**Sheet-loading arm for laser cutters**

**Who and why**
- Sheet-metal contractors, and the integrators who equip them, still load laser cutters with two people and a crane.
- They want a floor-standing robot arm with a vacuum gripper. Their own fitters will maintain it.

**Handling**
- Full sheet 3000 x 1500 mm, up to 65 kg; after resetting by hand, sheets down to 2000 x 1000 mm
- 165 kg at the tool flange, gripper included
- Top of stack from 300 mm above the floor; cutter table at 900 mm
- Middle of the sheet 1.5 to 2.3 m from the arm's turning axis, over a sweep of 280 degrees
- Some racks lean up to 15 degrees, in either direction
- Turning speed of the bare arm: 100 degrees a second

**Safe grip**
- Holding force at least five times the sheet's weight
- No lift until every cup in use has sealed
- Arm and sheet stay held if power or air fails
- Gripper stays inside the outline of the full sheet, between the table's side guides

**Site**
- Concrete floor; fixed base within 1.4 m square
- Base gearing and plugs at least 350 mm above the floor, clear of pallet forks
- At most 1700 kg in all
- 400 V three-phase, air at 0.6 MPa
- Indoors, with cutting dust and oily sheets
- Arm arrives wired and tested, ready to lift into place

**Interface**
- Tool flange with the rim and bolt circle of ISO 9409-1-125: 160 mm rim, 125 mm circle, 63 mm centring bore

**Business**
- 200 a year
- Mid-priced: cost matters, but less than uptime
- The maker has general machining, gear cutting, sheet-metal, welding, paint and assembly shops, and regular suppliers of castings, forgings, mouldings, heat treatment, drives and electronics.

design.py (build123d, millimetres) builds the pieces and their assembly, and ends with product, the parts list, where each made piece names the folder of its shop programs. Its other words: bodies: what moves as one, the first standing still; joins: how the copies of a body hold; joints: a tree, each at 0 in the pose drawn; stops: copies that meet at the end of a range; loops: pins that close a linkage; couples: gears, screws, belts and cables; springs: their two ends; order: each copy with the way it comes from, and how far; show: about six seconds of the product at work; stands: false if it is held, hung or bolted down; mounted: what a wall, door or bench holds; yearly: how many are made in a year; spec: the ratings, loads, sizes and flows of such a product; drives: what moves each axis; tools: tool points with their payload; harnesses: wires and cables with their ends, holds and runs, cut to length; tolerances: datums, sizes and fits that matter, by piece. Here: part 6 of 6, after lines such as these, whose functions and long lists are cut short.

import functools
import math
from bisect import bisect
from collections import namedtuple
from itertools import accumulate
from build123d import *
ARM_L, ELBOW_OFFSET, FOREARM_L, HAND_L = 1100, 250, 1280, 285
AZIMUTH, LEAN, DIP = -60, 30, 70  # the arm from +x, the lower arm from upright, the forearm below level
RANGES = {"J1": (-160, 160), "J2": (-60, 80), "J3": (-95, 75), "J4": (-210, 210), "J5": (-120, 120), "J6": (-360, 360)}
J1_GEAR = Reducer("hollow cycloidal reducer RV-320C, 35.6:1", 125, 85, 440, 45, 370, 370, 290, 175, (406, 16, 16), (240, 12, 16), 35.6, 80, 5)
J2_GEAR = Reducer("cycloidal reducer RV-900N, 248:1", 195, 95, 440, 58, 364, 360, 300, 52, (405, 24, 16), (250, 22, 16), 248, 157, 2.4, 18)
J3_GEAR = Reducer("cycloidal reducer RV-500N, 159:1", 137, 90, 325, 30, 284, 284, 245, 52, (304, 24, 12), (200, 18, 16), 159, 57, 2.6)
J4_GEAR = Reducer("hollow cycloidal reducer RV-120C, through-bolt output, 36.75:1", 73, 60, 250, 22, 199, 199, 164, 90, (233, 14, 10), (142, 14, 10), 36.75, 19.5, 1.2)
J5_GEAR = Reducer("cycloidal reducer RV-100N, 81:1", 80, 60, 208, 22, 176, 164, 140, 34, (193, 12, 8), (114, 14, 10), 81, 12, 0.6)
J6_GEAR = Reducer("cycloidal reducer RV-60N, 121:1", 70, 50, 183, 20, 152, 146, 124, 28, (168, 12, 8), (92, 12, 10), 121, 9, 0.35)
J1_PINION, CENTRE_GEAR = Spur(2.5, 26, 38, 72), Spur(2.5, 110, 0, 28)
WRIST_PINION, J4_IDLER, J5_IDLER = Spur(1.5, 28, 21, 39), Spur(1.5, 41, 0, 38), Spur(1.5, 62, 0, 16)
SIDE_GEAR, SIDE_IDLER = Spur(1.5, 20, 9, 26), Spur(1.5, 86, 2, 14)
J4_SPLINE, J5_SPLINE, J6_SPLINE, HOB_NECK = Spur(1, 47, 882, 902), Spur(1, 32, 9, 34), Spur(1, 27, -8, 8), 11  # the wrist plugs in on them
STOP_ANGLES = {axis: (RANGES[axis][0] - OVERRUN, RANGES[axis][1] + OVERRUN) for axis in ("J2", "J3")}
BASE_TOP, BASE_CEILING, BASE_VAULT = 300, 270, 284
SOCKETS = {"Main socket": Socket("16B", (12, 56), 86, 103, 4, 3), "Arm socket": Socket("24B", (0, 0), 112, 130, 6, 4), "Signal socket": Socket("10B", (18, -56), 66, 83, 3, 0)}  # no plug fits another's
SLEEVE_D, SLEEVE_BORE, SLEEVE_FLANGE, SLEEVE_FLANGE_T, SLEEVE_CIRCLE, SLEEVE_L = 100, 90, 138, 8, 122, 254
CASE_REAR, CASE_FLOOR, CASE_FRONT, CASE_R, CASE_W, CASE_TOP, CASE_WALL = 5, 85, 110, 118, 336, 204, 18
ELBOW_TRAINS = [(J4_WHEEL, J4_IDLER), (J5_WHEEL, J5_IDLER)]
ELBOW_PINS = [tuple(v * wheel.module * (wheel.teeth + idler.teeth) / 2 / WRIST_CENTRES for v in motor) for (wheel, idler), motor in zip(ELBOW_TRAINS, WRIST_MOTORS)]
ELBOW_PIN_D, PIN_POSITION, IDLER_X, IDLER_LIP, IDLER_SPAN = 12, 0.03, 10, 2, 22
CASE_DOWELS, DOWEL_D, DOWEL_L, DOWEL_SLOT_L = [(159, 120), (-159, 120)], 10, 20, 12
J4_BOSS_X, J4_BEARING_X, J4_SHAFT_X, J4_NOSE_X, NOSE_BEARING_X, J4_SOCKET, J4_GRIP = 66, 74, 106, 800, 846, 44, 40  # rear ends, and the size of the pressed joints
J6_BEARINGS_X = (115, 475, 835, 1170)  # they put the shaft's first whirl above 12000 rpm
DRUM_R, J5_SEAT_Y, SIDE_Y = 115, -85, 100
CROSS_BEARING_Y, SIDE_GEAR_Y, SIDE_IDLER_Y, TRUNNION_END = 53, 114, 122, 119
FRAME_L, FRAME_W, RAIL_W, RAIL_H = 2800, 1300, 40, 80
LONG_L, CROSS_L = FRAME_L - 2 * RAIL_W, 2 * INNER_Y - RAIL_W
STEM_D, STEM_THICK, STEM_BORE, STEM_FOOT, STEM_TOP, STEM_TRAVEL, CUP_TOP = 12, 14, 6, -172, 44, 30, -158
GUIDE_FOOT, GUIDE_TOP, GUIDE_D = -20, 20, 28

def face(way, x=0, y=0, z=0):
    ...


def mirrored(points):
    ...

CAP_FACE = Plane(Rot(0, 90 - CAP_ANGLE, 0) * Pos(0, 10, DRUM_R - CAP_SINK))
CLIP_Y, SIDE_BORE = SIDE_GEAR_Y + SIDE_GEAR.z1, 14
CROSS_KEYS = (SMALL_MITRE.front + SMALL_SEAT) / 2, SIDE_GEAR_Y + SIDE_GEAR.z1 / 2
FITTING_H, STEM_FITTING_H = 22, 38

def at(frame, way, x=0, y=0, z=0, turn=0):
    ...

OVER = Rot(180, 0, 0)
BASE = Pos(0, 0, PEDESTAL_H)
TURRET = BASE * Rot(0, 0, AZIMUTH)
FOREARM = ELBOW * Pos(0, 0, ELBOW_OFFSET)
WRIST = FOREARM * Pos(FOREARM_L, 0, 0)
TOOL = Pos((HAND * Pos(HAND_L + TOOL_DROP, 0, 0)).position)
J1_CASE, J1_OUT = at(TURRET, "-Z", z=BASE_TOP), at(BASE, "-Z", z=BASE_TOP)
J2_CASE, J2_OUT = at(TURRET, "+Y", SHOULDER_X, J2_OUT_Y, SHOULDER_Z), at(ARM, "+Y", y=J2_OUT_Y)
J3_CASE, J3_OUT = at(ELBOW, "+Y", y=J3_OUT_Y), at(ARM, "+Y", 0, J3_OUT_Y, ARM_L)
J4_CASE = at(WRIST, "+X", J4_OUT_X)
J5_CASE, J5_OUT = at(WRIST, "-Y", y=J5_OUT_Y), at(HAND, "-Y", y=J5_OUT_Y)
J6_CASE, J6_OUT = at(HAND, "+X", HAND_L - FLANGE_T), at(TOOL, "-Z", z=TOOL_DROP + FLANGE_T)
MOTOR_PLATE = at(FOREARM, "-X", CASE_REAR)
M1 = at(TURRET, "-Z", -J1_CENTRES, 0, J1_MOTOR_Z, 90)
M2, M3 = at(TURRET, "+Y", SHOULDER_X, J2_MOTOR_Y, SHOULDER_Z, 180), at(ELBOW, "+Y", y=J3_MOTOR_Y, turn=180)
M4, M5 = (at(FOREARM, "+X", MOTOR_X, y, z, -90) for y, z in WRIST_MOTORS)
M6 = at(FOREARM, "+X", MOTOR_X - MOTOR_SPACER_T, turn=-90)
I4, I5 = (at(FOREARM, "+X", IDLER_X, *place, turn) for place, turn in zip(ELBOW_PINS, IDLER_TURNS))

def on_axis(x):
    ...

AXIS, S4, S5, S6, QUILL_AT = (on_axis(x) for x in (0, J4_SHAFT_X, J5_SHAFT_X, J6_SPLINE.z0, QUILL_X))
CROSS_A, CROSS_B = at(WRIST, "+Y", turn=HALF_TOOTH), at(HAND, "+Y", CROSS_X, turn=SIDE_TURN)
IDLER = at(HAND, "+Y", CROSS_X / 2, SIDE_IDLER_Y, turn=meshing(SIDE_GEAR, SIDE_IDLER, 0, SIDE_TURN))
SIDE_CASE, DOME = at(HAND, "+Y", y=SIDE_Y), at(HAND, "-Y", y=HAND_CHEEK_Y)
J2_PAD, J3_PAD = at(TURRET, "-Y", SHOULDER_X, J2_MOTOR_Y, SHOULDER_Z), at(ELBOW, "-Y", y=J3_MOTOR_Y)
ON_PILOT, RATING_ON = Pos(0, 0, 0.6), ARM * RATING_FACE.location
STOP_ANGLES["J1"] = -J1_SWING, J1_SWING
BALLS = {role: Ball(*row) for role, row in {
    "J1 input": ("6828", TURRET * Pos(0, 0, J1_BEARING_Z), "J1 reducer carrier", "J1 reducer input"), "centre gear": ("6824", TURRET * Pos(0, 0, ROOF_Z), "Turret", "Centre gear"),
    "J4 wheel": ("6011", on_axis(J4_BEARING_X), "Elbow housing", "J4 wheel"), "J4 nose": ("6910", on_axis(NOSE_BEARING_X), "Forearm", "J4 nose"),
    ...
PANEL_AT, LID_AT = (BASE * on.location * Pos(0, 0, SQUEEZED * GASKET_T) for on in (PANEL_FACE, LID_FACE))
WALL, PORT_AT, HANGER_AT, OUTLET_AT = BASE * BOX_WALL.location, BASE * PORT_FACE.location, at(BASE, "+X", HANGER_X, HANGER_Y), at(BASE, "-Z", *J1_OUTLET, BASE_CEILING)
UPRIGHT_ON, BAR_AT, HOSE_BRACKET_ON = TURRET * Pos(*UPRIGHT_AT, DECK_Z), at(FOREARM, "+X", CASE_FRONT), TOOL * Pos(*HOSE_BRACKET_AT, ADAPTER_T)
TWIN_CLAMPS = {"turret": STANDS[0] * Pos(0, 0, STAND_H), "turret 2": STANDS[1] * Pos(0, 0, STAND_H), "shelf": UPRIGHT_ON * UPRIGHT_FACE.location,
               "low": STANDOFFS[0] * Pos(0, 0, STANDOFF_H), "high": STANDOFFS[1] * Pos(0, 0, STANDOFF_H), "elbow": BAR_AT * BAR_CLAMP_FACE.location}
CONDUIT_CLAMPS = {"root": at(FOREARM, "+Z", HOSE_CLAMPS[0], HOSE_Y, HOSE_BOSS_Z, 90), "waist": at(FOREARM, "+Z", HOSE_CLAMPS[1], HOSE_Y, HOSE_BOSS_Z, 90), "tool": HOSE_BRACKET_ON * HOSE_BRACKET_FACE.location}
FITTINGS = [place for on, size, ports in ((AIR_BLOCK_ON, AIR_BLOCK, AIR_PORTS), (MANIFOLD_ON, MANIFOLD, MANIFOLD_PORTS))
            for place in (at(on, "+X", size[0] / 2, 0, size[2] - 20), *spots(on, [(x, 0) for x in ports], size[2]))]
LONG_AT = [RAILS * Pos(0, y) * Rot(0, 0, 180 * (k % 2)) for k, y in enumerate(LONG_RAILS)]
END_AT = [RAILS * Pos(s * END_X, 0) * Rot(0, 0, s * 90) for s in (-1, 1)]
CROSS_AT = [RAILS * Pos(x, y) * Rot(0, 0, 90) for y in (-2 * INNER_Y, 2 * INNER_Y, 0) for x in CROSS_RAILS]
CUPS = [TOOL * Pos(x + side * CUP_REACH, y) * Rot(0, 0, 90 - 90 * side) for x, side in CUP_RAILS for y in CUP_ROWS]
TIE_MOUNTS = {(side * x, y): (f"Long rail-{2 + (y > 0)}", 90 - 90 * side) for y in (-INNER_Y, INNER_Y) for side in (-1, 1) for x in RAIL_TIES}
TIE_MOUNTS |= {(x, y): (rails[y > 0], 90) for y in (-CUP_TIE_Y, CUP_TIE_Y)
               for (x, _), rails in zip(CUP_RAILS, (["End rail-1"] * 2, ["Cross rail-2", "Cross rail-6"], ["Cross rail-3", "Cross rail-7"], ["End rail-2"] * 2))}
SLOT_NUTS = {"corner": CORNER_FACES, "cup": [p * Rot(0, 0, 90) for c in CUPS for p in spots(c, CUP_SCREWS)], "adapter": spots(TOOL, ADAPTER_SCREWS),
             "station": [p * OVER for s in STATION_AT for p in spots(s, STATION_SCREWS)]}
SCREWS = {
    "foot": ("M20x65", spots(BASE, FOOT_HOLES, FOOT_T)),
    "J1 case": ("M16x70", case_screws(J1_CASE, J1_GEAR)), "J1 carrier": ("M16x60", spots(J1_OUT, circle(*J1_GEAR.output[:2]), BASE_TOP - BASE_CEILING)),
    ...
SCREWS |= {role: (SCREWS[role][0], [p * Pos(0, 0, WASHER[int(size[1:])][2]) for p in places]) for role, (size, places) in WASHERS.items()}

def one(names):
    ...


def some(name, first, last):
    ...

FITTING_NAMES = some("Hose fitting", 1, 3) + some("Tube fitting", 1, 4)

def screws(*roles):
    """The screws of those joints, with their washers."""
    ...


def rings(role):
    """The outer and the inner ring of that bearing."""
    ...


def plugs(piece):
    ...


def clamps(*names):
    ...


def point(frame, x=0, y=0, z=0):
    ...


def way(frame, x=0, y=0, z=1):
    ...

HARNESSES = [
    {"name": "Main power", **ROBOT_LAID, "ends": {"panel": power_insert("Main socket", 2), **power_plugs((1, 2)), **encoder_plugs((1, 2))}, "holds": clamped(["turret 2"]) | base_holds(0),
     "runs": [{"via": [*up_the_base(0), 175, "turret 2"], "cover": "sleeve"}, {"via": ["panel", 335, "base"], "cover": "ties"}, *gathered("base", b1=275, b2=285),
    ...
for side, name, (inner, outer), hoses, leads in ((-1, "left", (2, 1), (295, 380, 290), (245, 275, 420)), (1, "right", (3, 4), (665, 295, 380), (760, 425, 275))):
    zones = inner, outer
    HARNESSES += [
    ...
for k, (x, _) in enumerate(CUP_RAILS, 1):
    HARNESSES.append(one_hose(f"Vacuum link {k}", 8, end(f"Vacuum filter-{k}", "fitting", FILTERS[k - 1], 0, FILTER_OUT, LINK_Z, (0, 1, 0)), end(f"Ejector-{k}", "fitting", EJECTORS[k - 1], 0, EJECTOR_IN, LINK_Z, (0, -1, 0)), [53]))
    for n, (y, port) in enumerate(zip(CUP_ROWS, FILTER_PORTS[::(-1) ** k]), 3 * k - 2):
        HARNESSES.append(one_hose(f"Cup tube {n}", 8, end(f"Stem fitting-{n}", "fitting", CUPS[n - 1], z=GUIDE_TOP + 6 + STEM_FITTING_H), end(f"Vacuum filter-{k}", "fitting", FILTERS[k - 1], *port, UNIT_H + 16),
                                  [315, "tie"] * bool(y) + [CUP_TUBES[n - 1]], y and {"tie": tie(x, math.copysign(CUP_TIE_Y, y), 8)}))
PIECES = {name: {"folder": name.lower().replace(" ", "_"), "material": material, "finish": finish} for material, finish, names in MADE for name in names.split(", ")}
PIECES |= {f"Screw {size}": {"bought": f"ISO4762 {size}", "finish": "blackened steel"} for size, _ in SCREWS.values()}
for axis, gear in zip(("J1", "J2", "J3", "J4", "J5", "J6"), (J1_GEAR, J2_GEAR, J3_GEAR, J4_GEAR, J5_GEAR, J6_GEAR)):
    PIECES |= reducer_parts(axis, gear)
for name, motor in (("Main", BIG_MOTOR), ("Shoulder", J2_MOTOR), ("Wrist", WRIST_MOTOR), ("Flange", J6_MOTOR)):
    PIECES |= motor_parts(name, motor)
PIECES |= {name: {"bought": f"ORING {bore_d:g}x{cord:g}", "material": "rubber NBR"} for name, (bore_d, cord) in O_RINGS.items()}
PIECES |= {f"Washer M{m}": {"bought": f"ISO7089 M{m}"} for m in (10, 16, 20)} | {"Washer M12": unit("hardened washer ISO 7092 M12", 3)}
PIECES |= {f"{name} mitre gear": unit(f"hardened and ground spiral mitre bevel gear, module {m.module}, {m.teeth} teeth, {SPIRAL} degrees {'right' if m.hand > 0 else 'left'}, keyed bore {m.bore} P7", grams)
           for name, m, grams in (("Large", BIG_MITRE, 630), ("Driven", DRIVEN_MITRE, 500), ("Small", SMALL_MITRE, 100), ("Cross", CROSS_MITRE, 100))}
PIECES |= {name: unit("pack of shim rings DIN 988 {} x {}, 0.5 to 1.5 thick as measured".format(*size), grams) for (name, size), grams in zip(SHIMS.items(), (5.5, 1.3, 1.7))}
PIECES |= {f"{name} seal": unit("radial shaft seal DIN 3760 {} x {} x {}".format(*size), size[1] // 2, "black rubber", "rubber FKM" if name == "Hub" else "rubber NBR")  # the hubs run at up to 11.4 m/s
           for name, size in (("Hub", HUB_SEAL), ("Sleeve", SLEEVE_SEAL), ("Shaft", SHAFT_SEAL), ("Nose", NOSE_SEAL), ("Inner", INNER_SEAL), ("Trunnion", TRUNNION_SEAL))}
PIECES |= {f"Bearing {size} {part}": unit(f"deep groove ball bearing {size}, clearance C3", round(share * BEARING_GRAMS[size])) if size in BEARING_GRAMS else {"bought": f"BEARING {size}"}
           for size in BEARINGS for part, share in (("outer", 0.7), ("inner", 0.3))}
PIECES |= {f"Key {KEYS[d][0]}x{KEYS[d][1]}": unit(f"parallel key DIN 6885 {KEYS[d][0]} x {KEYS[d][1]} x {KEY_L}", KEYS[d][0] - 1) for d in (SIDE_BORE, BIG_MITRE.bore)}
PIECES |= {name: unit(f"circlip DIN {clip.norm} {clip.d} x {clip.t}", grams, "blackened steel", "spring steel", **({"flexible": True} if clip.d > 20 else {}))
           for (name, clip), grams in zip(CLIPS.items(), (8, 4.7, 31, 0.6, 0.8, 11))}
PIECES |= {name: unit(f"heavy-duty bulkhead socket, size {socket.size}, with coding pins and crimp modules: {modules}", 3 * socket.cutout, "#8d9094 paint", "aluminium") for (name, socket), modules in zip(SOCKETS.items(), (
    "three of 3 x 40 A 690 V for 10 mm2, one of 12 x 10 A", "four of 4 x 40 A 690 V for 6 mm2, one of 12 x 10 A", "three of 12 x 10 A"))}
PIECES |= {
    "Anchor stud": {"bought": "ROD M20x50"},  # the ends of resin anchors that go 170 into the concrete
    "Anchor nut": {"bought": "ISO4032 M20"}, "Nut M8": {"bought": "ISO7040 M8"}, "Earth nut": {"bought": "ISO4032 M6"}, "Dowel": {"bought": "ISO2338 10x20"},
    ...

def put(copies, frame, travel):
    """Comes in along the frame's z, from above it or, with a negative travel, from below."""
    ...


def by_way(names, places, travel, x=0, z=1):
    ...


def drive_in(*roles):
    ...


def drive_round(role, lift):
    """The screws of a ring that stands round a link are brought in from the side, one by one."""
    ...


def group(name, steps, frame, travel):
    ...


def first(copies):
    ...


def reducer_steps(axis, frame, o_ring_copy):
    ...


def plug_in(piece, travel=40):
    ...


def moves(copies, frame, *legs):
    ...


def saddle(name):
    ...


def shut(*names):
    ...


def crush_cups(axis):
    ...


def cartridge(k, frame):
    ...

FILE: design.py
def geared_motor(role, motor, frame, *parts):
    """A motor goes in with what is screwed onto its shaft."""
    return group(f"{role[:2]} motor", [first(motor), *(put(part, frame, 100) for part in parts), put(screws(role), frame, 130)], frame, -200)


NUT_PLACES = [p for nuts in SLOT_NUTS.values() for p in nuts]


def nuts_in(rails):
    """The slot nuts that lie in those rails."""
    inside = lambda rail, length, p: abs((q := (rail.inverse() * p).position).X) < length / 2 and abs(q.Y) < RAIL_W / 2 + 1
    return [f"Slot nut-{k + 1}" for k, p in enumerate(NUT_PLACES) if any(inside(rail, length, p) for rail, length in rails)]


UP, ALONG, ACROSS = Pos(), at(Pos(), "+X"), at(Pos(), "+Y")
HAND_STEPS = [
    put("Hand", J5_OUT, 260), *drive_in("J5 carrier"), put("Wrist dome", DOME, 40), *drive_in("dome"), *cartridge(2, CROSS_B),
    put(rings("trunnion"), SIDE_CASE, 60), put("Seal sleeve", SIDE_CASE, 50),
    *group("side case", [first("Side case"), put("Idler pin", SIDE_CASE, 60), *plug_in("Side case")], SIDE_CASE, 70), *drive_in("side case"),
    put("Trunnion seal", SIDE_CASE, 50), put("Side gear-1, Side gear-2", SIDE_CASE, 50), put("Shaft circlip-1, Shaft circlip-2", SIDE_CASE, 20),
    *group("idler", [first("Idler gear"), put(rings("idler"), SIDE_CASE, 30), put("Idler circlip", SIDE_CASE, 20)], SIDE_CASE, 50), put("Pin circlip", SIDE_CASE, 20),
    put("Side gasket", SIDE_CASE, 30), put("Side cover", SIDE_CASE, 30), *drive_in("side cover"), put("Bearing shim-1", J6_CASE, 150),
    *group("J6 input", [first("J6 reducer input"), put("Small mitre gear-2", J6_CASE, -80), put(rings("J6 input 1"), J6_CASE, -20), put(rings("J6 input 2"), J6_CASE, 20)], J6_CASE, 150),
    *group("J6 reducer", reducer_steps("J6", J6_CASE, "J6 O-ring"), J6_CASE, 120), *drive_in("J6 case"),
    *group("tool flange", [first("Tool flange"), put("Bearing shim-2", J6_CASE, -20)], J6_CASE, 30), *drive_in("J6 carrier"), put("Dowel", J6_CASE, 30), *plug_in("Hand")]
QUILL_STEPS = [
    first("Quill"), put(rings("quill 1"), AXIS, -30), put(rings("quill 2"), AXIS, 30),
    *group("J5 shaft", [first("J5 spindle"), put("J5 shaft", AXIS, -60), put(rings("J6 shaft 4"), AXIS, 90), put(rings("J6 mitre"), AXIS, 30)], AXIS, -290),
    put("Large shim-1", AXIS, 60), put("Key 8x5", at(AXIS, "+X"), 60), put("Large mitre gear", AXIS, 60),
    *group("J6 shaft", [first("J6 shaft"), *(put(rings(f"J6 shaft {k}"), AXIS, -J6_BEARINGS_X[k - 1] - 30) for k in (3, 2, 1)), put("Key 5x5-6", at(AXIS, "+X"), 30)], AXIS, -1220),
    put("J5 tail", AXIS, -130), put("J6 tail", AXIS, -30), put("Small shim-1", AXIS, 40), moves("Key 5x5-1", AXIS, (6, 0, 0), (0, 0, 40)), put("Small mitre gear-1", AXIS, 40)]
WRIST_STEPS = [
    first("Wrist body"), *group("quill", QUILL_STEPS, AXIS, -320), *drive_in("quill"), *cartridge(1, CROSS_A), put("Circlip", CROSS_A, 60),
    *group("J5 input", [first("J5 reducer input"), put("Driven mitre gear", J5_CASE, -50), put("Large shim-2", J5_CASE, 120),
                        *group("mitre plate", [first("Mitre plate"), put(rings("J5 mitre"), J5_CASE, -20)], J5_CASE, 120), put(rings("J5 input"), J5_CASE, 20)], J5_CASE, 90), *drive_in("mitre plate"),
    *group("J5 reducer", reducer_steps("J5", J5_CASE, "Wrist O-ring"), J5_CASE, 110), *drive_in("J5 case"),
    put("Sealing cap", WRIST * CAP_FACE.location, 30), *plug_in("Wrist body"), *HAND_STEPS,
    *group("J4 reducer", [*reducer_steps("J4", J4_CASE, "J4 O-ring"),
                          *group("J4 input", [first("J4 reducer input"), put(rings("J4 input"), AXIS, 30), put("Inner seal-2", AXIS, 30)], AXIS, -60)], J4_CASE, -1010), *drive_in("J4 carrier")]

UPPER_ARM_STEPS = [
    first("Elbow housing"), put(rings("J4 wheel"), AXIS, -120), put("Case circlip", AXIS, -120), put("Dowel-2, Dowel-3", MOTOR_PLATE, 60), put("Dowel-4", AXIS, 30),
    *group("J4 shaft", [first("J4 shaft"), put("J4 wheel", AXIS, -60), put("J4 nose", AXIS, 60), put("Inner seal-1", AXIS, -50)], AXIS, -920),
    put("Hub circlip", AXIS, 830), put("Shaft seal", AXIS, 830), put(rings("J4 nose"), AXIS, 70), put("Forearm", AXIS, 820), *drive_in("forearm"), put("Nose seal", AXIS, 100), *plug_in("Forearm", 80),
    *group("J5 wheel", [first("J5 wheel"), put(rings("J5 wheel 2"), AXIS, 30)], AXIS, -80),
    *group("J4 idler", [first("J4 idler"), put(rings("J4 idler 1"), AXIS, -30), put(rings("J4 idler 2"), AXIS, 30), put("Elbow pin-1", AXIS, -100), put("Pin circlip-2", AXIS, 60)], AXIS, -120),
    *group("J5 idler", [first("J5 idler"), put(rings("J5 idler"), AXIS, 30), put("Idler circlip-2", AXIS, 20), put("Elbow pin-2", AXIS, -100), put("Pin circlip-3", AXIS, 80)], AXIS, -120),
    put(rings("J5 wheel 1"), AXIS, -30), *group("motor plate", [first("Motor plate"), put("Wave spring", AXIS, 30)], MOTOR_PLATE, 180), *drive_in("motor plate"),
    put("Grease nipple-4, Screw plug-4", MOTOR_PLATE, 30), put("Spigot O-ring", MOTOR_PLATE, 100), put("Motor spacer", MOTOR_PLATE, 100),
    *group("J6 motor", [first("Flange motor, Flange rotor"), put("Flange motor O-ring", M6, 60), put("Coupling", M6, 60), put("Set screw", at(AXIS, "+X"), 20)], M6, -100), *drive_in("J6 motor"),
    *geared_motor("J4 pinion", "Wrist motor-1, Wrist rotor-1", M4, "Wrist motor O-ring-1", "Wrist pinion-1", "End washer-1"),
    *geared_motor("J5 pinion", "Wrist motor-2, Wrist rotor-2", M5, "Wrist motor O-ring-2", "Wrist pinion-2", "End washer-2"), *drive_in("wrist motors"),
    *group("wrist", WRIST_STEPS, AXIS, 960), *drive_round("J4 case", 110), *by_way(some("Wrist collar", 1, 2), [FOREARM, FOREARM * OVER], 150), *drive_in("collar"),
    *group("J3 reducer", reducer_steps("J3", J3_CASE, "J3 O-ring"), J3_CASE, 200), *drive_in("J3 case"), put("Hub seal-2", M3, -50), put("Grease nipple-3, Screw plug-3", J3_PAD, 30),
    *geared_motor("J3 input", "Main motor-2, Main rotor-2", M3, "Main motor O-ring-3", "J3 reducer input", "Seal washer-2"), *drive_in("J3 motor"),
    *group("service bar", [first("Service bar"), put("Air valve, Hood post-1, Hood post-2", BAR_AT, -50), *drive_in("valve"), put("Signal coupler", BAR_AT, 50), put("Lock nut M12-13", BAR_AT, -40),
                           put("Valve hood", BAR_AT, -180), *drive_in("valve hood")], BAR_AT * Rot(-90, 0, 0), 300), *drive_in("bar"),
    *group("air block", [first("Air block"), *by_way(FITTING_NAMES[:2], FITTINGS[:2], 30)], BAR_AT, 60), *drive_in("air block")]


def loaded(copy, place, length, frame, travel):
    """A rail goes in with its slot nuts."""
    nuts = nuts_in([(place, length)])
    return group(copy.lower().replace("-", " "), [first([copy]), put(nuts, at(place, "+X"), length)], frame, travel) if nuts else [put([copy], frame, travel)]


def cross_rails(start, travel):
    return [step for k in range(start, start + 4) for step in loaded(f"Cross rail-{k + 1}", CROSS_AT[k], CROSS_L, UP, travel)]


FRAME_STEPS = [
    first("Long rail-2"), put(nuts_in([(LONG_AT[1], LONG_L)]), ALONG, LONG_L), *cross_rails(0, 100), *drive_in("long rail 2"), put("Long rail-1", ACROSS, -60), *drive_in("long rail 1"),
    *loaded("End rail-1", END_AT[0], FRAME_W, ALONG, -60), *loaded("End rail-2", END_AT[1], FRAME_W, ALONG, 60), *loaded("Long rail-3", LONG_AT[2], LONG_L, UP, 100),
    *cross_rails(4, 100), *drive_in("long rail 3"), put("Long rail-4", ACROSS, 60), *drive_in("long rail 4", "end rail 1", "end rail 2"),
    *cross_rails(8, 100), put(some("Corner bracket", 1, 8), UP, 60), *drive_in("corner"),
    *group("adapter", [first("Adapter plate"), put("Hood post-3, Hood post-4, Dowel-6, Dowel-7", UP, 30), *drive_in("tool posts"), put("Tool spacer", UP, 40), *drive_in("spacer foot")], UP, 40), *drive_in("adapter"),
    put(some("Station plate", 1, 4), UP, -30), *drive_in("station"), put(some("Vacuum filter", 1, 4) + some("Ejector", 1, 4), UP, 100), *drive_in("units"), put(some("Vacuum gauge", 1, 4), UP, 30),
    put(some("Cup plate", 1, 12), UP, 30), *drive_in("cup"), put(some("Stem guide", 1, 12), UP, -110), put(some("Lock nut M20", 1, 12), UP, 40),
    put(some("Cup stem", 1, 12), UP, -140), put(some("Lock nut M12", 1, 12), UP, 40), put(some("Stem fitting", 1, 12), UP, 40), put(some("Stem spring", 1, 12), UP, -170),
    *(put([f"Cup back-{k}", f"Cup lip-{k}"], UP, -30) for k in range(1, 13)),
    put(some("Tie mount", 1, len(TIE_MOUNTS)), UP, 20), put("Hose bracket", UP, 30), *drive_in("hose bracket"), *group("manifold", [first("Manifold"), *by_way(FITTING_NAMES[2:], FITTINGS[2:], 30)], UP, 40), *drive_in("manifold"),
    put(some("Board spacer", 5, 8), UP, 20), put("Tool board", UP, 160), *drive_in("tool board"), put("Cable entry", UP, 40), *drive_in("entry")]
# The robot is built, wired and closed on a stand that is open under its foot, and is shipped so.
ROBOT_STEPS = [
    first("Turret"), put("Sleeve seal", UP, -200), put("Dog dowel-1, Dog dowel-2, Dowel-5", UP, -40),
    *group("J1 reducer", [*reducer_steps("J1", J1_CASE, "J1 O-ring"),
                          *group("J1 input", [first("J1 reducer input"), put(rings("J1 input"), UP, -40), put("Centre gear", UP, 40), *drive_in("centre gear"), put(rings("centre gear"), UP, 40)], UP, 80)], UP, -220),
    *drive_in("J1 case"), *group("dog", [first("Stop dog"), put("Stop lug", UP, -30)], UP, -60), put("Zero mark, Cable shelf", UP, -60), *drive_in("dog", "mark", "shelf plate"),
    *group("base", [first("Base"), *crush_cups("J1")], UP, -80), *drive_in("J1 carrier"),
    *group("sleeve", [first("Cable sleeve"), put("Sleeve O-ring", UP, SLEEVE_L)], UP, -560), *drive_in("sleeve"), put("Cable hanger", UP, -300), *drive_in("hanger"),
    *group("port cover", [first("Port cover"), put("Grease outlet", PORT_AT, 40), put("Lock nut M12-14", PORT_AT, -40)], PORT_AT, 60), *drive_in("port cover"), put("Tube fitting-5", UP, -300),
    put("Grease nipple-1, Screw plug-1", UP, 30), *crush_cups("J2"),
    *geared_motor("J1 pinion", "Main motor-1, Main rotor-1", M1, "Main motor O-ring-1", "J1 pinion", "Large end washer"), *drive_in("J1 motor"),
    *group("J2 reducer", reducer_steps("J2", J2_CASE, "J2 O-ring"), J2_CASE, 380), *drive_in("J2 case"), put("Hub seal-1", M2, -50), put("Grease nipple-2, Screw plug-2", J2_PAD, 30),
    *geared_motor("J2 input", "Shoulder motor, Shoulder rotor", M2, "Main motor O-ring-2", "J2 reducer input", "Seal washer-1"), *drive_in("J2 motor"), put("Cable guard, Cable upright", UP, 30), *drive_in("guard", "upright"),
    *group("lower arm", [first("Lower arm"), put("Stop post-1, Stop post-2", J2_OUT, -110), put("Buffer-1, Buffer-2", J2_OUT, -70), put("Rating plate", RATING_ON, 30), *drive_in("rating plate")], J2_OUT, 70),
    *drive_in("J2 carrier"), *group("upper arm", UPPER_ARM_STEPS, J3_OUT, -250), *drive_in("J3 carrier"), put(plugs("Lower arm"), J2_OUT, 220),
    put(some("Board spacer", 1, 4), WALL, 30), put("Encoder board", WALL, 260), *drive_in("encoder board"), put("Battery", WALL, 260), *drive_in("battery", "base earth"), put("Panel gasket", PANEL_AT, 30),
    put("Cable stand-1, Cable stand-2", UP, 30), moves("Sleeve cap-1", TURRET, (0, 0, 20), (-60, 0, 0), (0, 0, 320)), put("Arm standoff-1, Arm standoff-2", J2_OUT, 30), *drive_in("stands", "standoffs"),
    *(saddle(name) for name in ("base", *TWIN_CLAMPS)), put("Sleeve cap-2", UP, 30), *drive_in("sleeve cap"), *shut("base", *TWIN_CLAMPS), put("Nut M8-1, Nut M8-2", TWIN_CLAMPS["elbow"], -30),
    *group("panel", [first("Connector panel"), put(one(", ".join([*SOCKETS, "Air inlet"])), PANEL_AT, 40), *drive_in("sockets"), put("Lock nut M20-13", PANEL_AT, -40),
                     *drive_in("panel earth"), put("Earth nut", PANEL_AT, 40)], PANEL_AT, 60), *drive_in("panel"),
    put("Lid gasket", LID_AT, 30), put("Base lid", LID_AT, 30), *drive_in("lid"), put("Bottom plate", UP, -40), *drive_in("bottom")]
ORDER = [
    first("Floor plate"), put("Column", UP, 50), put(some("Gusset", 1, 4), UP, 380), put("Top plate", UP, 50), put(some("Anchor stud", 1, 8), UP, 60), put(some("Washer M20", 1, 8), UP, 50), put(some("Anchor nut", 1, 8), UP, 50),
    put("Large dowel-1, Large dowel-2", UP, 40), *group("robot", ROBOT_STEPS, UP, 60), *drive_round("foot", 80),
    *group("frame", FRAME_STEPS, UP, -60), *drive_in("spacer"),
    *(saddle(name) for name in CONDUIT_CLAMPS), *shut(*CONDUIT_CLAMPS), *group("tool hood", [first("Tool hood"), put("Hood pane", UP, -160)], UP, 160), *drive_in("tool hood")]

STEMS = range(1, len(CUPS) + 1)
BODIES = {
    "base": one("Base"),
    "turret": one("Turret, J1 reducer case, J1 O-ring, Sleeve cap-1, Sleeve cap-2, Main motor-1, Stop dog, Stop lug, Zero mark, Cable shelf, Cable guard, Cable upright, Cable stand-1, Cable stand-2, "
                  "J2 reducer case, J2 O-ring, J2 crush cup-1, J2 crush cup-2, Shoulder motor, Main motor O-ring-1, Main motor O-ring-2, Grease nipple-1, Grease nipple-2, Screw plug-1, Screw plug-2")
    + screws("J1 case", "J1 motor", "J2 case", "J2 motor", "dog", "mark", "shelf plate", "guard", "upright", "sleeve cap", "stands", "J2 cups") + clamps("turret", "turret 2", "shelf"),
    "lower arm": one("Lower arm, J2 reducer carrier, J3 reducer carrier, Arm standoff-1, Arm standoff-2, Rating plate") + plugs("Lower arm")
    + screws("J2 carrier", "J3 carrier", "standoffs", "rating plate") + clamps("low", "high"),
    "forearm": one("Elbow housing, Forearm, J3 reducer case, J3 O-ring, Main motor-2, Main motor O-ring-3, Motor plate, Wave spring, Motor spacer, Wrist motor-1, Wrist motor-2, Flange motor, "
                   "Wrist motor O-ring-1, Wrist motor O-ring-2, Flange motor O-ring, Spigot O-ring, Grease nipple-3, Grease nipple-4, Screw plug-3, Screw plug-4, "
                   "J4 reducer case, J4 O-ring, Wrist collar-1, Wrist collar-2, Service bar, Air valve, Signal coupler, Lock nut M12-13, "
                   "Valve hood, Hood post-1, Hood post-2, Air block, Hose fitting-1, Hose fitting-2, Nut M8-1, Nut M8-2") + plugs("Forearm")
    + screws("J3 case", "J3 motor", "wrist motors", "J6 motor", "forearm", "motor plate", "J4 case", "collar", "bar", "valve", "valve hood", "air block") + clamps("elbow", "root", "waist"),
    "wrist": one("Wrist body, J4 reducer carrier, Quill, Mitre plate, J5 reducer case, Wrist O-ring") + plugs("Wrist body") + screws("J4 carrier", "quill", "mitre plate", "J5 case"),
    "hand": one("Hand, J5 reducer carrier, Wrist dome, Side case, Side gasket, Side cover, J6 reducer case, J6 O-ring, Bearing shim-1") + plugs("Hand") + plugs("Side case")
    + screws("J5 carrier", "dome", "side case", "side cover", "J6 case"),
    "tool": one("Tool flange, Bearing shim-2, J6 reducer carrier, Tool spacer, Adapter plate, Hose bracket, Manifold, Tool board, Cable entry, Tool hood, Hood pane, Hood post-3, Hood post-4")
    + some("Board spacer", 5, 8) + FITTING_NAMES[2:] + some("End rail", 1, 2) + some("Corner bracket", 1, 8) + some("Slot nut", 1, len(NUT_PLACES)) + some("Tie mount", 1, len(TIE_MOUNTS)) + clamps("tool")
    + [copy for name in ("Long rail", "Station plate", "Vacuum filter", "Vacuum gauge", "Ejector") for copy in some(name, 1, 4)]
    + [copy for name in ("Cross rail", "Cup plate", "Stem guide", "Lock nut M20", "Stem spring") for copy in some(name, 1, 12)]
    + screws("J6 carrier", "spacer", "spacer foot", "tool board", "units", "hose bracket", "manifold", "entry", "tool posts", "tool hood", *SLOT_NUTS, *(role for role in SCREWS if "rail" in role)),
    "J1 input": one("J1 reducer input, Centre gear") + screws("centre gear"),
    "J1 rotor": one("Main rotor-1, J1 pinion, Large end washer") + screws("J1 pinion"),
    "J2 rotor": one("Shoulder rotor, J2 reducer input, Seal washer-1") + screws("J2 input"),
    "J3 rotor": one("Main rotor-2, J3 reducer input, Seal washer-2") + screws("J3 input"),
    "J4 shaft": one("J4 shaft, J4 reducer input"),
    "J4 idler": one("J4 idler"),
    "J4 rotor": one("Wrist rotor-1, Wrist pinion-1, End washer-1") + screws("J4 pinion"),
    "J5 input": one("J5 reducer input, Large shim-2"),
    "J5 shaft": one("J5 shaft, Key 8x5, Large shim-1"),
    "J5 wheel": one("J5 wheel"),
    "J5 idler": one("J5 idler"),
    "J5 rotor": one("Wrist rotor-2, Wrist pinion-2, End washer-2") + screws("J5 pinion"),
    "J6 input": one("J6 reducer input"),
    "cross shaft 2": one("Cross shaft-2, Key 5x5-4, Key 5x5-5, Small shim-3"),
    "idler": one("Idler gear"),
    "side gear": one("Side gear-1"),
    "cross shaft 1": one("Cross shaft-1, Key 5x5-2, Key 5x5-3, Small shim-2"),
    "J6 shaft": one("J6 shaft, Key 5x5-1, Key 5x5-6, Small shim-1"),
    "J6 rotor": one("Flange rotor, Coupling, Set screw"),
    **{f"cup {k}": [f"{name}-{k}" for name in ("Cup stem", "Lock nut M12", "Stem fitting", "Cup back", "Cup lip")] for k in STEMS},
}
PRESSED = [("Top plate", "Large dowel-1, Large dowel-2"), ("Turret", "Sleeve seal, Hub seal-1, Dog dowel-1, Dog dowel-2, Dowel-5"), ("Lower arm", "Stop post-1, Stop post-2"),
           *((f"Stop post-{k}", f"Buffer-{k}") for k in (1, 2)), ("Elbow housing", "Hub seal-2, Shaft seal, Dowel-2, Dowel-3, Dowel-4, Elbow pin-1, Elbow pin-2"), ("Forearm", "Nose seal"),
           ("Wrist body", "Sealing cap, Seal sleeve"), ("Side case", "Trunnion seal, Idler pin"), ("Tool flange", "Dowel"), ("Adapter plate", "Dowel-6, Dowel-7"),
           ("J4 shaft", "J4 wheel, J4 nose"), ("J4 wheel", "Inner seal-1"), ("J4 reducer input", "Inner seal-2"), ("J5 shaft", "J5 tail, J5 spindle"), ("J5 spindle", "Large mitre gear"), ("J5 reducer input", "Driven mitre gear"),
           ("J6 shaft", "J6 tail, Small mitre gear-1"), ("Cross shaft-1", "Cross mitre gear-1"), ("Cross shaft-2", "Cross mitre gear-2, Side gear-2"), ("J6 reducer input", "Small mitre gear-2")]
SNAPPED = [("Wrist body", "Circlip"), ("Elbow housing", "Case circlip"), ("J4 wheel", "Hub circlip"), ("Idler gear", "Idler circlip-1"), ("J5 idler", "Idler circlip-2"),
           ("Idler pin", "Pin circlip-1"), ("Elbow pin-1", "Pin circlip-2"), ("Elbow pin-2", "Pin circlip-3"), ("Cross shaft-1", "Shaft circlip-1"), ("Cross shaft-2", "Shaft circlip-2")]
BONDED = [rings(f"J6 shaft {k}")[1] for k in (1, 2, 3)]  # retaining compound
SLIDING = [rings(role)[0] for role in ("centre gear", "J5 wheel 1", "trunnion", "J6 input 2")] + [rings(role)[1] for role, ball in BALLS.items() if ball.size == "6203"]  # slip fits
SEATED = [[copy, *one(seat), how] for how, table in (("press", PRESSED), ("snap", SNAPPED)) for seat, copies in table for copy in one(copies)]
SEATED += [[copy, *one(seat), "glue" if copy in BONDED else "press"] for role, ball in BALLS.items() for copy, seat in zip(rings(role), (ball.outer, ball.inner))]
for copy, seat, _ in SEATED:  # each moves with its seat
    next((copies for copies in BODIES.values() if seat in copies), BODIES["base"]).append(copy)


def hinge(name, on, moving, frame, **more):
    return {"name": name, "type": "hinge", "on": on, "moves": moving, "at": point(frame), "axis": way(frame), **more}


def robot_axis(name, on, moving, frame):
    """The servos hold the other axes while this one runs. The ranges are the bare arm's: the controller's zone limits keep the long frame off pedestal, floor and forearm."""
    held = {**level(0, 0, 0, 0), "J3": 0 if name == "J1" else -DIP}
    return hinge(name, on, moving, frame, range=[angle - NOW[name] for angle in RANGES[name]], after={other: angle for other, angle in held.items() if other != name})


def couple(follows, drive, ratio, between, **more):
    return {"follows": follows, "drive": drive, "ratio": ratio, "between": one(between), **more}


def reduced(follows, axis, gear):
    return couple(follows, axis, gear.ratio, f"{axis} reducer input, {axis} reducer carrier", unit=True)


def pin_pattern(joint, dowel_z, pin_z):
    """The idler pins stand in both the elbow housing and the motor plate, so each holds their holes closely to the dowel hole."""
    dowel, pins = point(joint, *CASE_DOWELS[0], dowel_z), [point(joint, *p, pin_z) for p in mirrored(ELBOW_PINS)]
    return {"datums": [point(joint, 0, CASE_TOP - CASE_WALL / 2), dowel, pins[0]], "features": [{"at": p, "size": "H7", "position": PIN_POSITION} for p in (dowel, *pins)]}


def level(j1, j2, j3, j6):
    """A pose in which the frame stays level."""
    return {"J1": j1, "J2": j2, "J3": j3, "J4": 0, "J5": -j2 - j3, "J6": j6}


NOW = {"J1": AZIMUTH + 180, "J2": LEAN, "J3": DIP - LEAN, "J4": 0, "J5": 90 - DIP, "J6": AZIMUTH + 180}  # J1 counts from the side opposite the connector box, J6 from where the conduit runs straight
product = {
    "name": "Six-axis sheet-loading robot with vacuum frame",
    "yearly": 200,
    "pieces": PIECES,
    "bodies": BODIES,
    "joins": [[a, b, "weld"] for a in one("Floor plate, Top plate") for b in ["Column-1", *some("Gusset", 1, 4)]] + [["Column-1", b, "weld"] for b in some("Gusset", 1, 4)]  # MAG fillet welds
    + [["Stop lug-1", "Stop dog-1", "weld"], ["Hood pane-1", "Tool hood-1", "glue"], *(join for join in SEATED if join[0] not in SLIDING)]
    + [[f"Tie mount-{k}", rail_copy, "snap"] for k, (rail_copy, _) in enumerate(TIE_MOUNTS.values(), 1)],
    "joints": [robot_axis("J1", "base", "turret", BASE * Pos(0, 0, BASE_TOP)), robot_axis("J2", "turret", "lower arm", J2_OUT),
               robot_axis("J3", "lower arm", "forearm", J3_OUT), robot_axis("J4", "forearm", "wrist", J4_CASE),
               robot_axis("J5", "wrist", "hand", at(WRIST, "+Y")), robot_axis("J6", "hand", "tool", J6_OUT),
               *(hinge(name, on, name, frame) for name, on, frame in (
                   ("J1 input", "turret", J1_CASE), ("J1 rotor", "turret", M1), ("J2 rotor", "turret", M2), ("J3 rotor", "forearm", M3 * OVER),
                   ("J4 shaft", "forearm", on_axis(J4_BEARING_X)), ("J4 idler", "forearm", I4), ("J4 rotor", "forearm", M4), ("J5 idler", "forearm", I5),
                   ("J5 input", "wrist", J5_CASE * OVER), ("J5 shaft", "wrist", J4_CASE), ("J5 wheel", "forearm", AXIS), ("J5 rotor", "forearm", M5), ("J6 input", "hand", J6_CASE), ("cross shaft 2", "hand", CROSS_B * Pos(0, 0, SIDE_Y)),
                   ("idler", "hand", IDLER), ("side gear", "hand", CROSS_A * Pos(0, 0, SIDE_GEAR_Y)), ("cross shaft 1", "wrist", CROSS_A * Pos(0, 0, SIDE_Y)), ("J6 shaft", "wrist", J4_CASE), ("J6 rotor", "forearm", M6))),
               *({"name": f"cup {k}", "type": "slide", "on": "tool", "moves": f"cup {k}", "at": point(cup), "axis": [0, 0, 1], "range": [0, STEM_TRAVEL]} for k, cup in zip(STEMS, CUPS))],
    "stops": [{"joint": f"cup {k}", "at": end, "between": [f"{name}-{k}", f"Stem guide-{k}"]} for k in STEMS for end, name in ((0, "Lock nut M12"), (STEM_TRAVEL, "Cup stem"))]
    + [{"joint": axis, "at": round(angle - NOW[axis], 2), "between": one(pair.format(k))}
       for axis, pair in (("J1", "Stop lug, J1 crush cup-{}"), ("J2", "Buffer-1, J2 crush cup-{}"), ("J3", "Buffer-2, Elbow housing")) for k, angle in enumerate(STOP_ANGLES[axis], 1)],
    "springs": [{"copy": f"Stem spring-{k}", "from": ["tool", point(cup, z=GUIDE_FOOT)], "to": [f"cup {k}", point(cup, z=CUP_TOP)]} for k, cup in zip(STEMS, CUPS)],
    "loops": [{"between": [shaft, hub], "at": point(frame, d / 2, 0, z), "axis": way(frame)} for shaft, hub, frame, d, z in (
        ("J5 shaft", "J5 wheel", AXIS, J5_SPLINE.module * J5_SPLINE.teeth, J5_SPLINE.z0 + 12), ("cross shaft 1", "side gear", CROSS_A, SIDE_BORE, CROSS_KEYS[1]),
        ("J6 shaft", "J6 rotor", AXIS, J6_SPLINE.module * J6_SPLINE.teeth, 0))],
    "couples": [reduced("J1 input", "J1", J1_GEAR), couple("J1 rotor", "J1 input", -CENTRE_GEAR.teeth / J1_PINION.teeth, "J1 pinion, Centre gear"),
                reduced("J2 rotor", "J2", J2_GEAR), reduced("J3 rotor", "J3", J3_GEAR),
                reduced("J4 shaft", "J4", J4_GEAR),
                *(pair for k, drive, (wheel, idler) in zip((4, 5), ("J4 shaft", "J5 wheel"), ELBOW_TRAINS) for pair in (
                    couple(f"J{k} idler", drive, -wheel.teeth / idler.teeth, f"J{k} idler, J{k} wheel"), couple(f"J{k} rotor", f"J{k} idler", -idler.teeth / WRIST_PINION.teeth, f"Wrist pinion-{k - 3}, J{k} idler"))),
                reduced("J5 input", "J5", J5_GEAR), couple("J5 shaft", "J5 input", -1, "Large mitre gear, Driven mitre gear"),
                reduced("J6 input", "J6", J6_GEAR), couple("cross shaft 2", "J6 input", -1, "Cross mitre gear-2, Small mitre gear-2"), couple("idler", "cross shaft 2", -SIDE_GEAR.teeth / SIDE_IDLER.teeth, "Idler gear, Side gear-2"),
                couple("side gear", "idler", -SIDE_IDLER.teeth / SIDE_GEAR.teeth, "Side gear-1, Idler gear"), couple("J6 shaft", "cross shaft 1", 1, "Small mitre gear-1, Cross mitre gear-1")],
    # rated: the lesser of the reducer's rating and what the motor gives through it at 80 %; peak: the reducer's limit for starting and stopping, which each motor's peak reaches.
    # speed: the top speed of the bare arm; the controller lowers speed and acceleration to the load's moment and inertia (135 kg m2 about J6 with frame and sheet: 0.4 s to 100 degrees a second).
    "drives": [{"joint": joint, "by": one(by), "rated": rated, "peak": 2.5 * rated, "speed": speed, "brake": True, **more} for joint, by, rated, speed, more in (
        ("J1", "Main motor-1, Main rotor-1", 3100, 118, {}), ("J2", "Shoulder motor, Shoulder rotor", 9000, 88, {}), ("J3", "Main motor-2, Main rotor-2", 4450, 110, {}),
        ("J4", "Wrist motor-1, Wrist rotor-1", 1100, 180, {}), ("J5", "Wrist motor-2, Wrist rotor-2", 1000, 180, {"with": "J4"}),
        ("J6", "Flange motor, Flange rotor", 580, 220, {"with": "J5"}))],  # its motor turns with J4 as well
    "tools": [{"on": "Adapter plate-1", "at": point(TOOL, z=CUP_TOP - 50), "payload_kg": 65}],  # the sheet: the arm's 165 kg less the frame
    "tolerances": {"Elbow housing": pin_pattern(face("-X", CASE_REAR, 0, ELBOW_OFFSET).location, -5, CASE_REAR - CASE_FLOOR - 5), "Motor plate": pin_pattern(Location(), 5, 5)},
    "harnesses": HARNESSES,
    "order": ORDER,
    "show": [{"move": level(0, 10, -6, 0), "seconds": 0.8}, {"move": level(0, 0, -32, 0), "seconds": 1.2}, {"move": level(-165, 12, -42, -75), "seconds": 2},
             {"move": level(-165, 24, -36, -75), "seconds": 0.7}, {"move": {**level(-80, 0, -40, 0), "J4": 20}, "seconds": 1.2}, {"move": level(0, 0, 0, 0), "seconds": 1.4}],
    "stands": False,
    "mounted": ["Floor plate-1", *some("Anchor stud", 1, 8)],
    "spec": {"grams": 1480000,  # the pieces added up: arm 1120 kg, pedestal 260 kg, frame 100 kg
             "volts": 400, "mates": [["Tool flange-1", "PCD 125"]],
             "flows": [*({"of": "air", "bar": 6, "in": point(FITTINGS[a], z=FITTING_H - 2), "out": point(FITTINGS[b], z=FITTING_H - 2), "bore": 5} for a, b in ((1, 0), (2, 3))),
                       {"of": "air", "bar": 0.85, "in": point(CUPS[0], z=STEM_FOOT + 2), "out": point(CUPS[0], z=STEM_TOP + 8), "bore": 5}]},
}
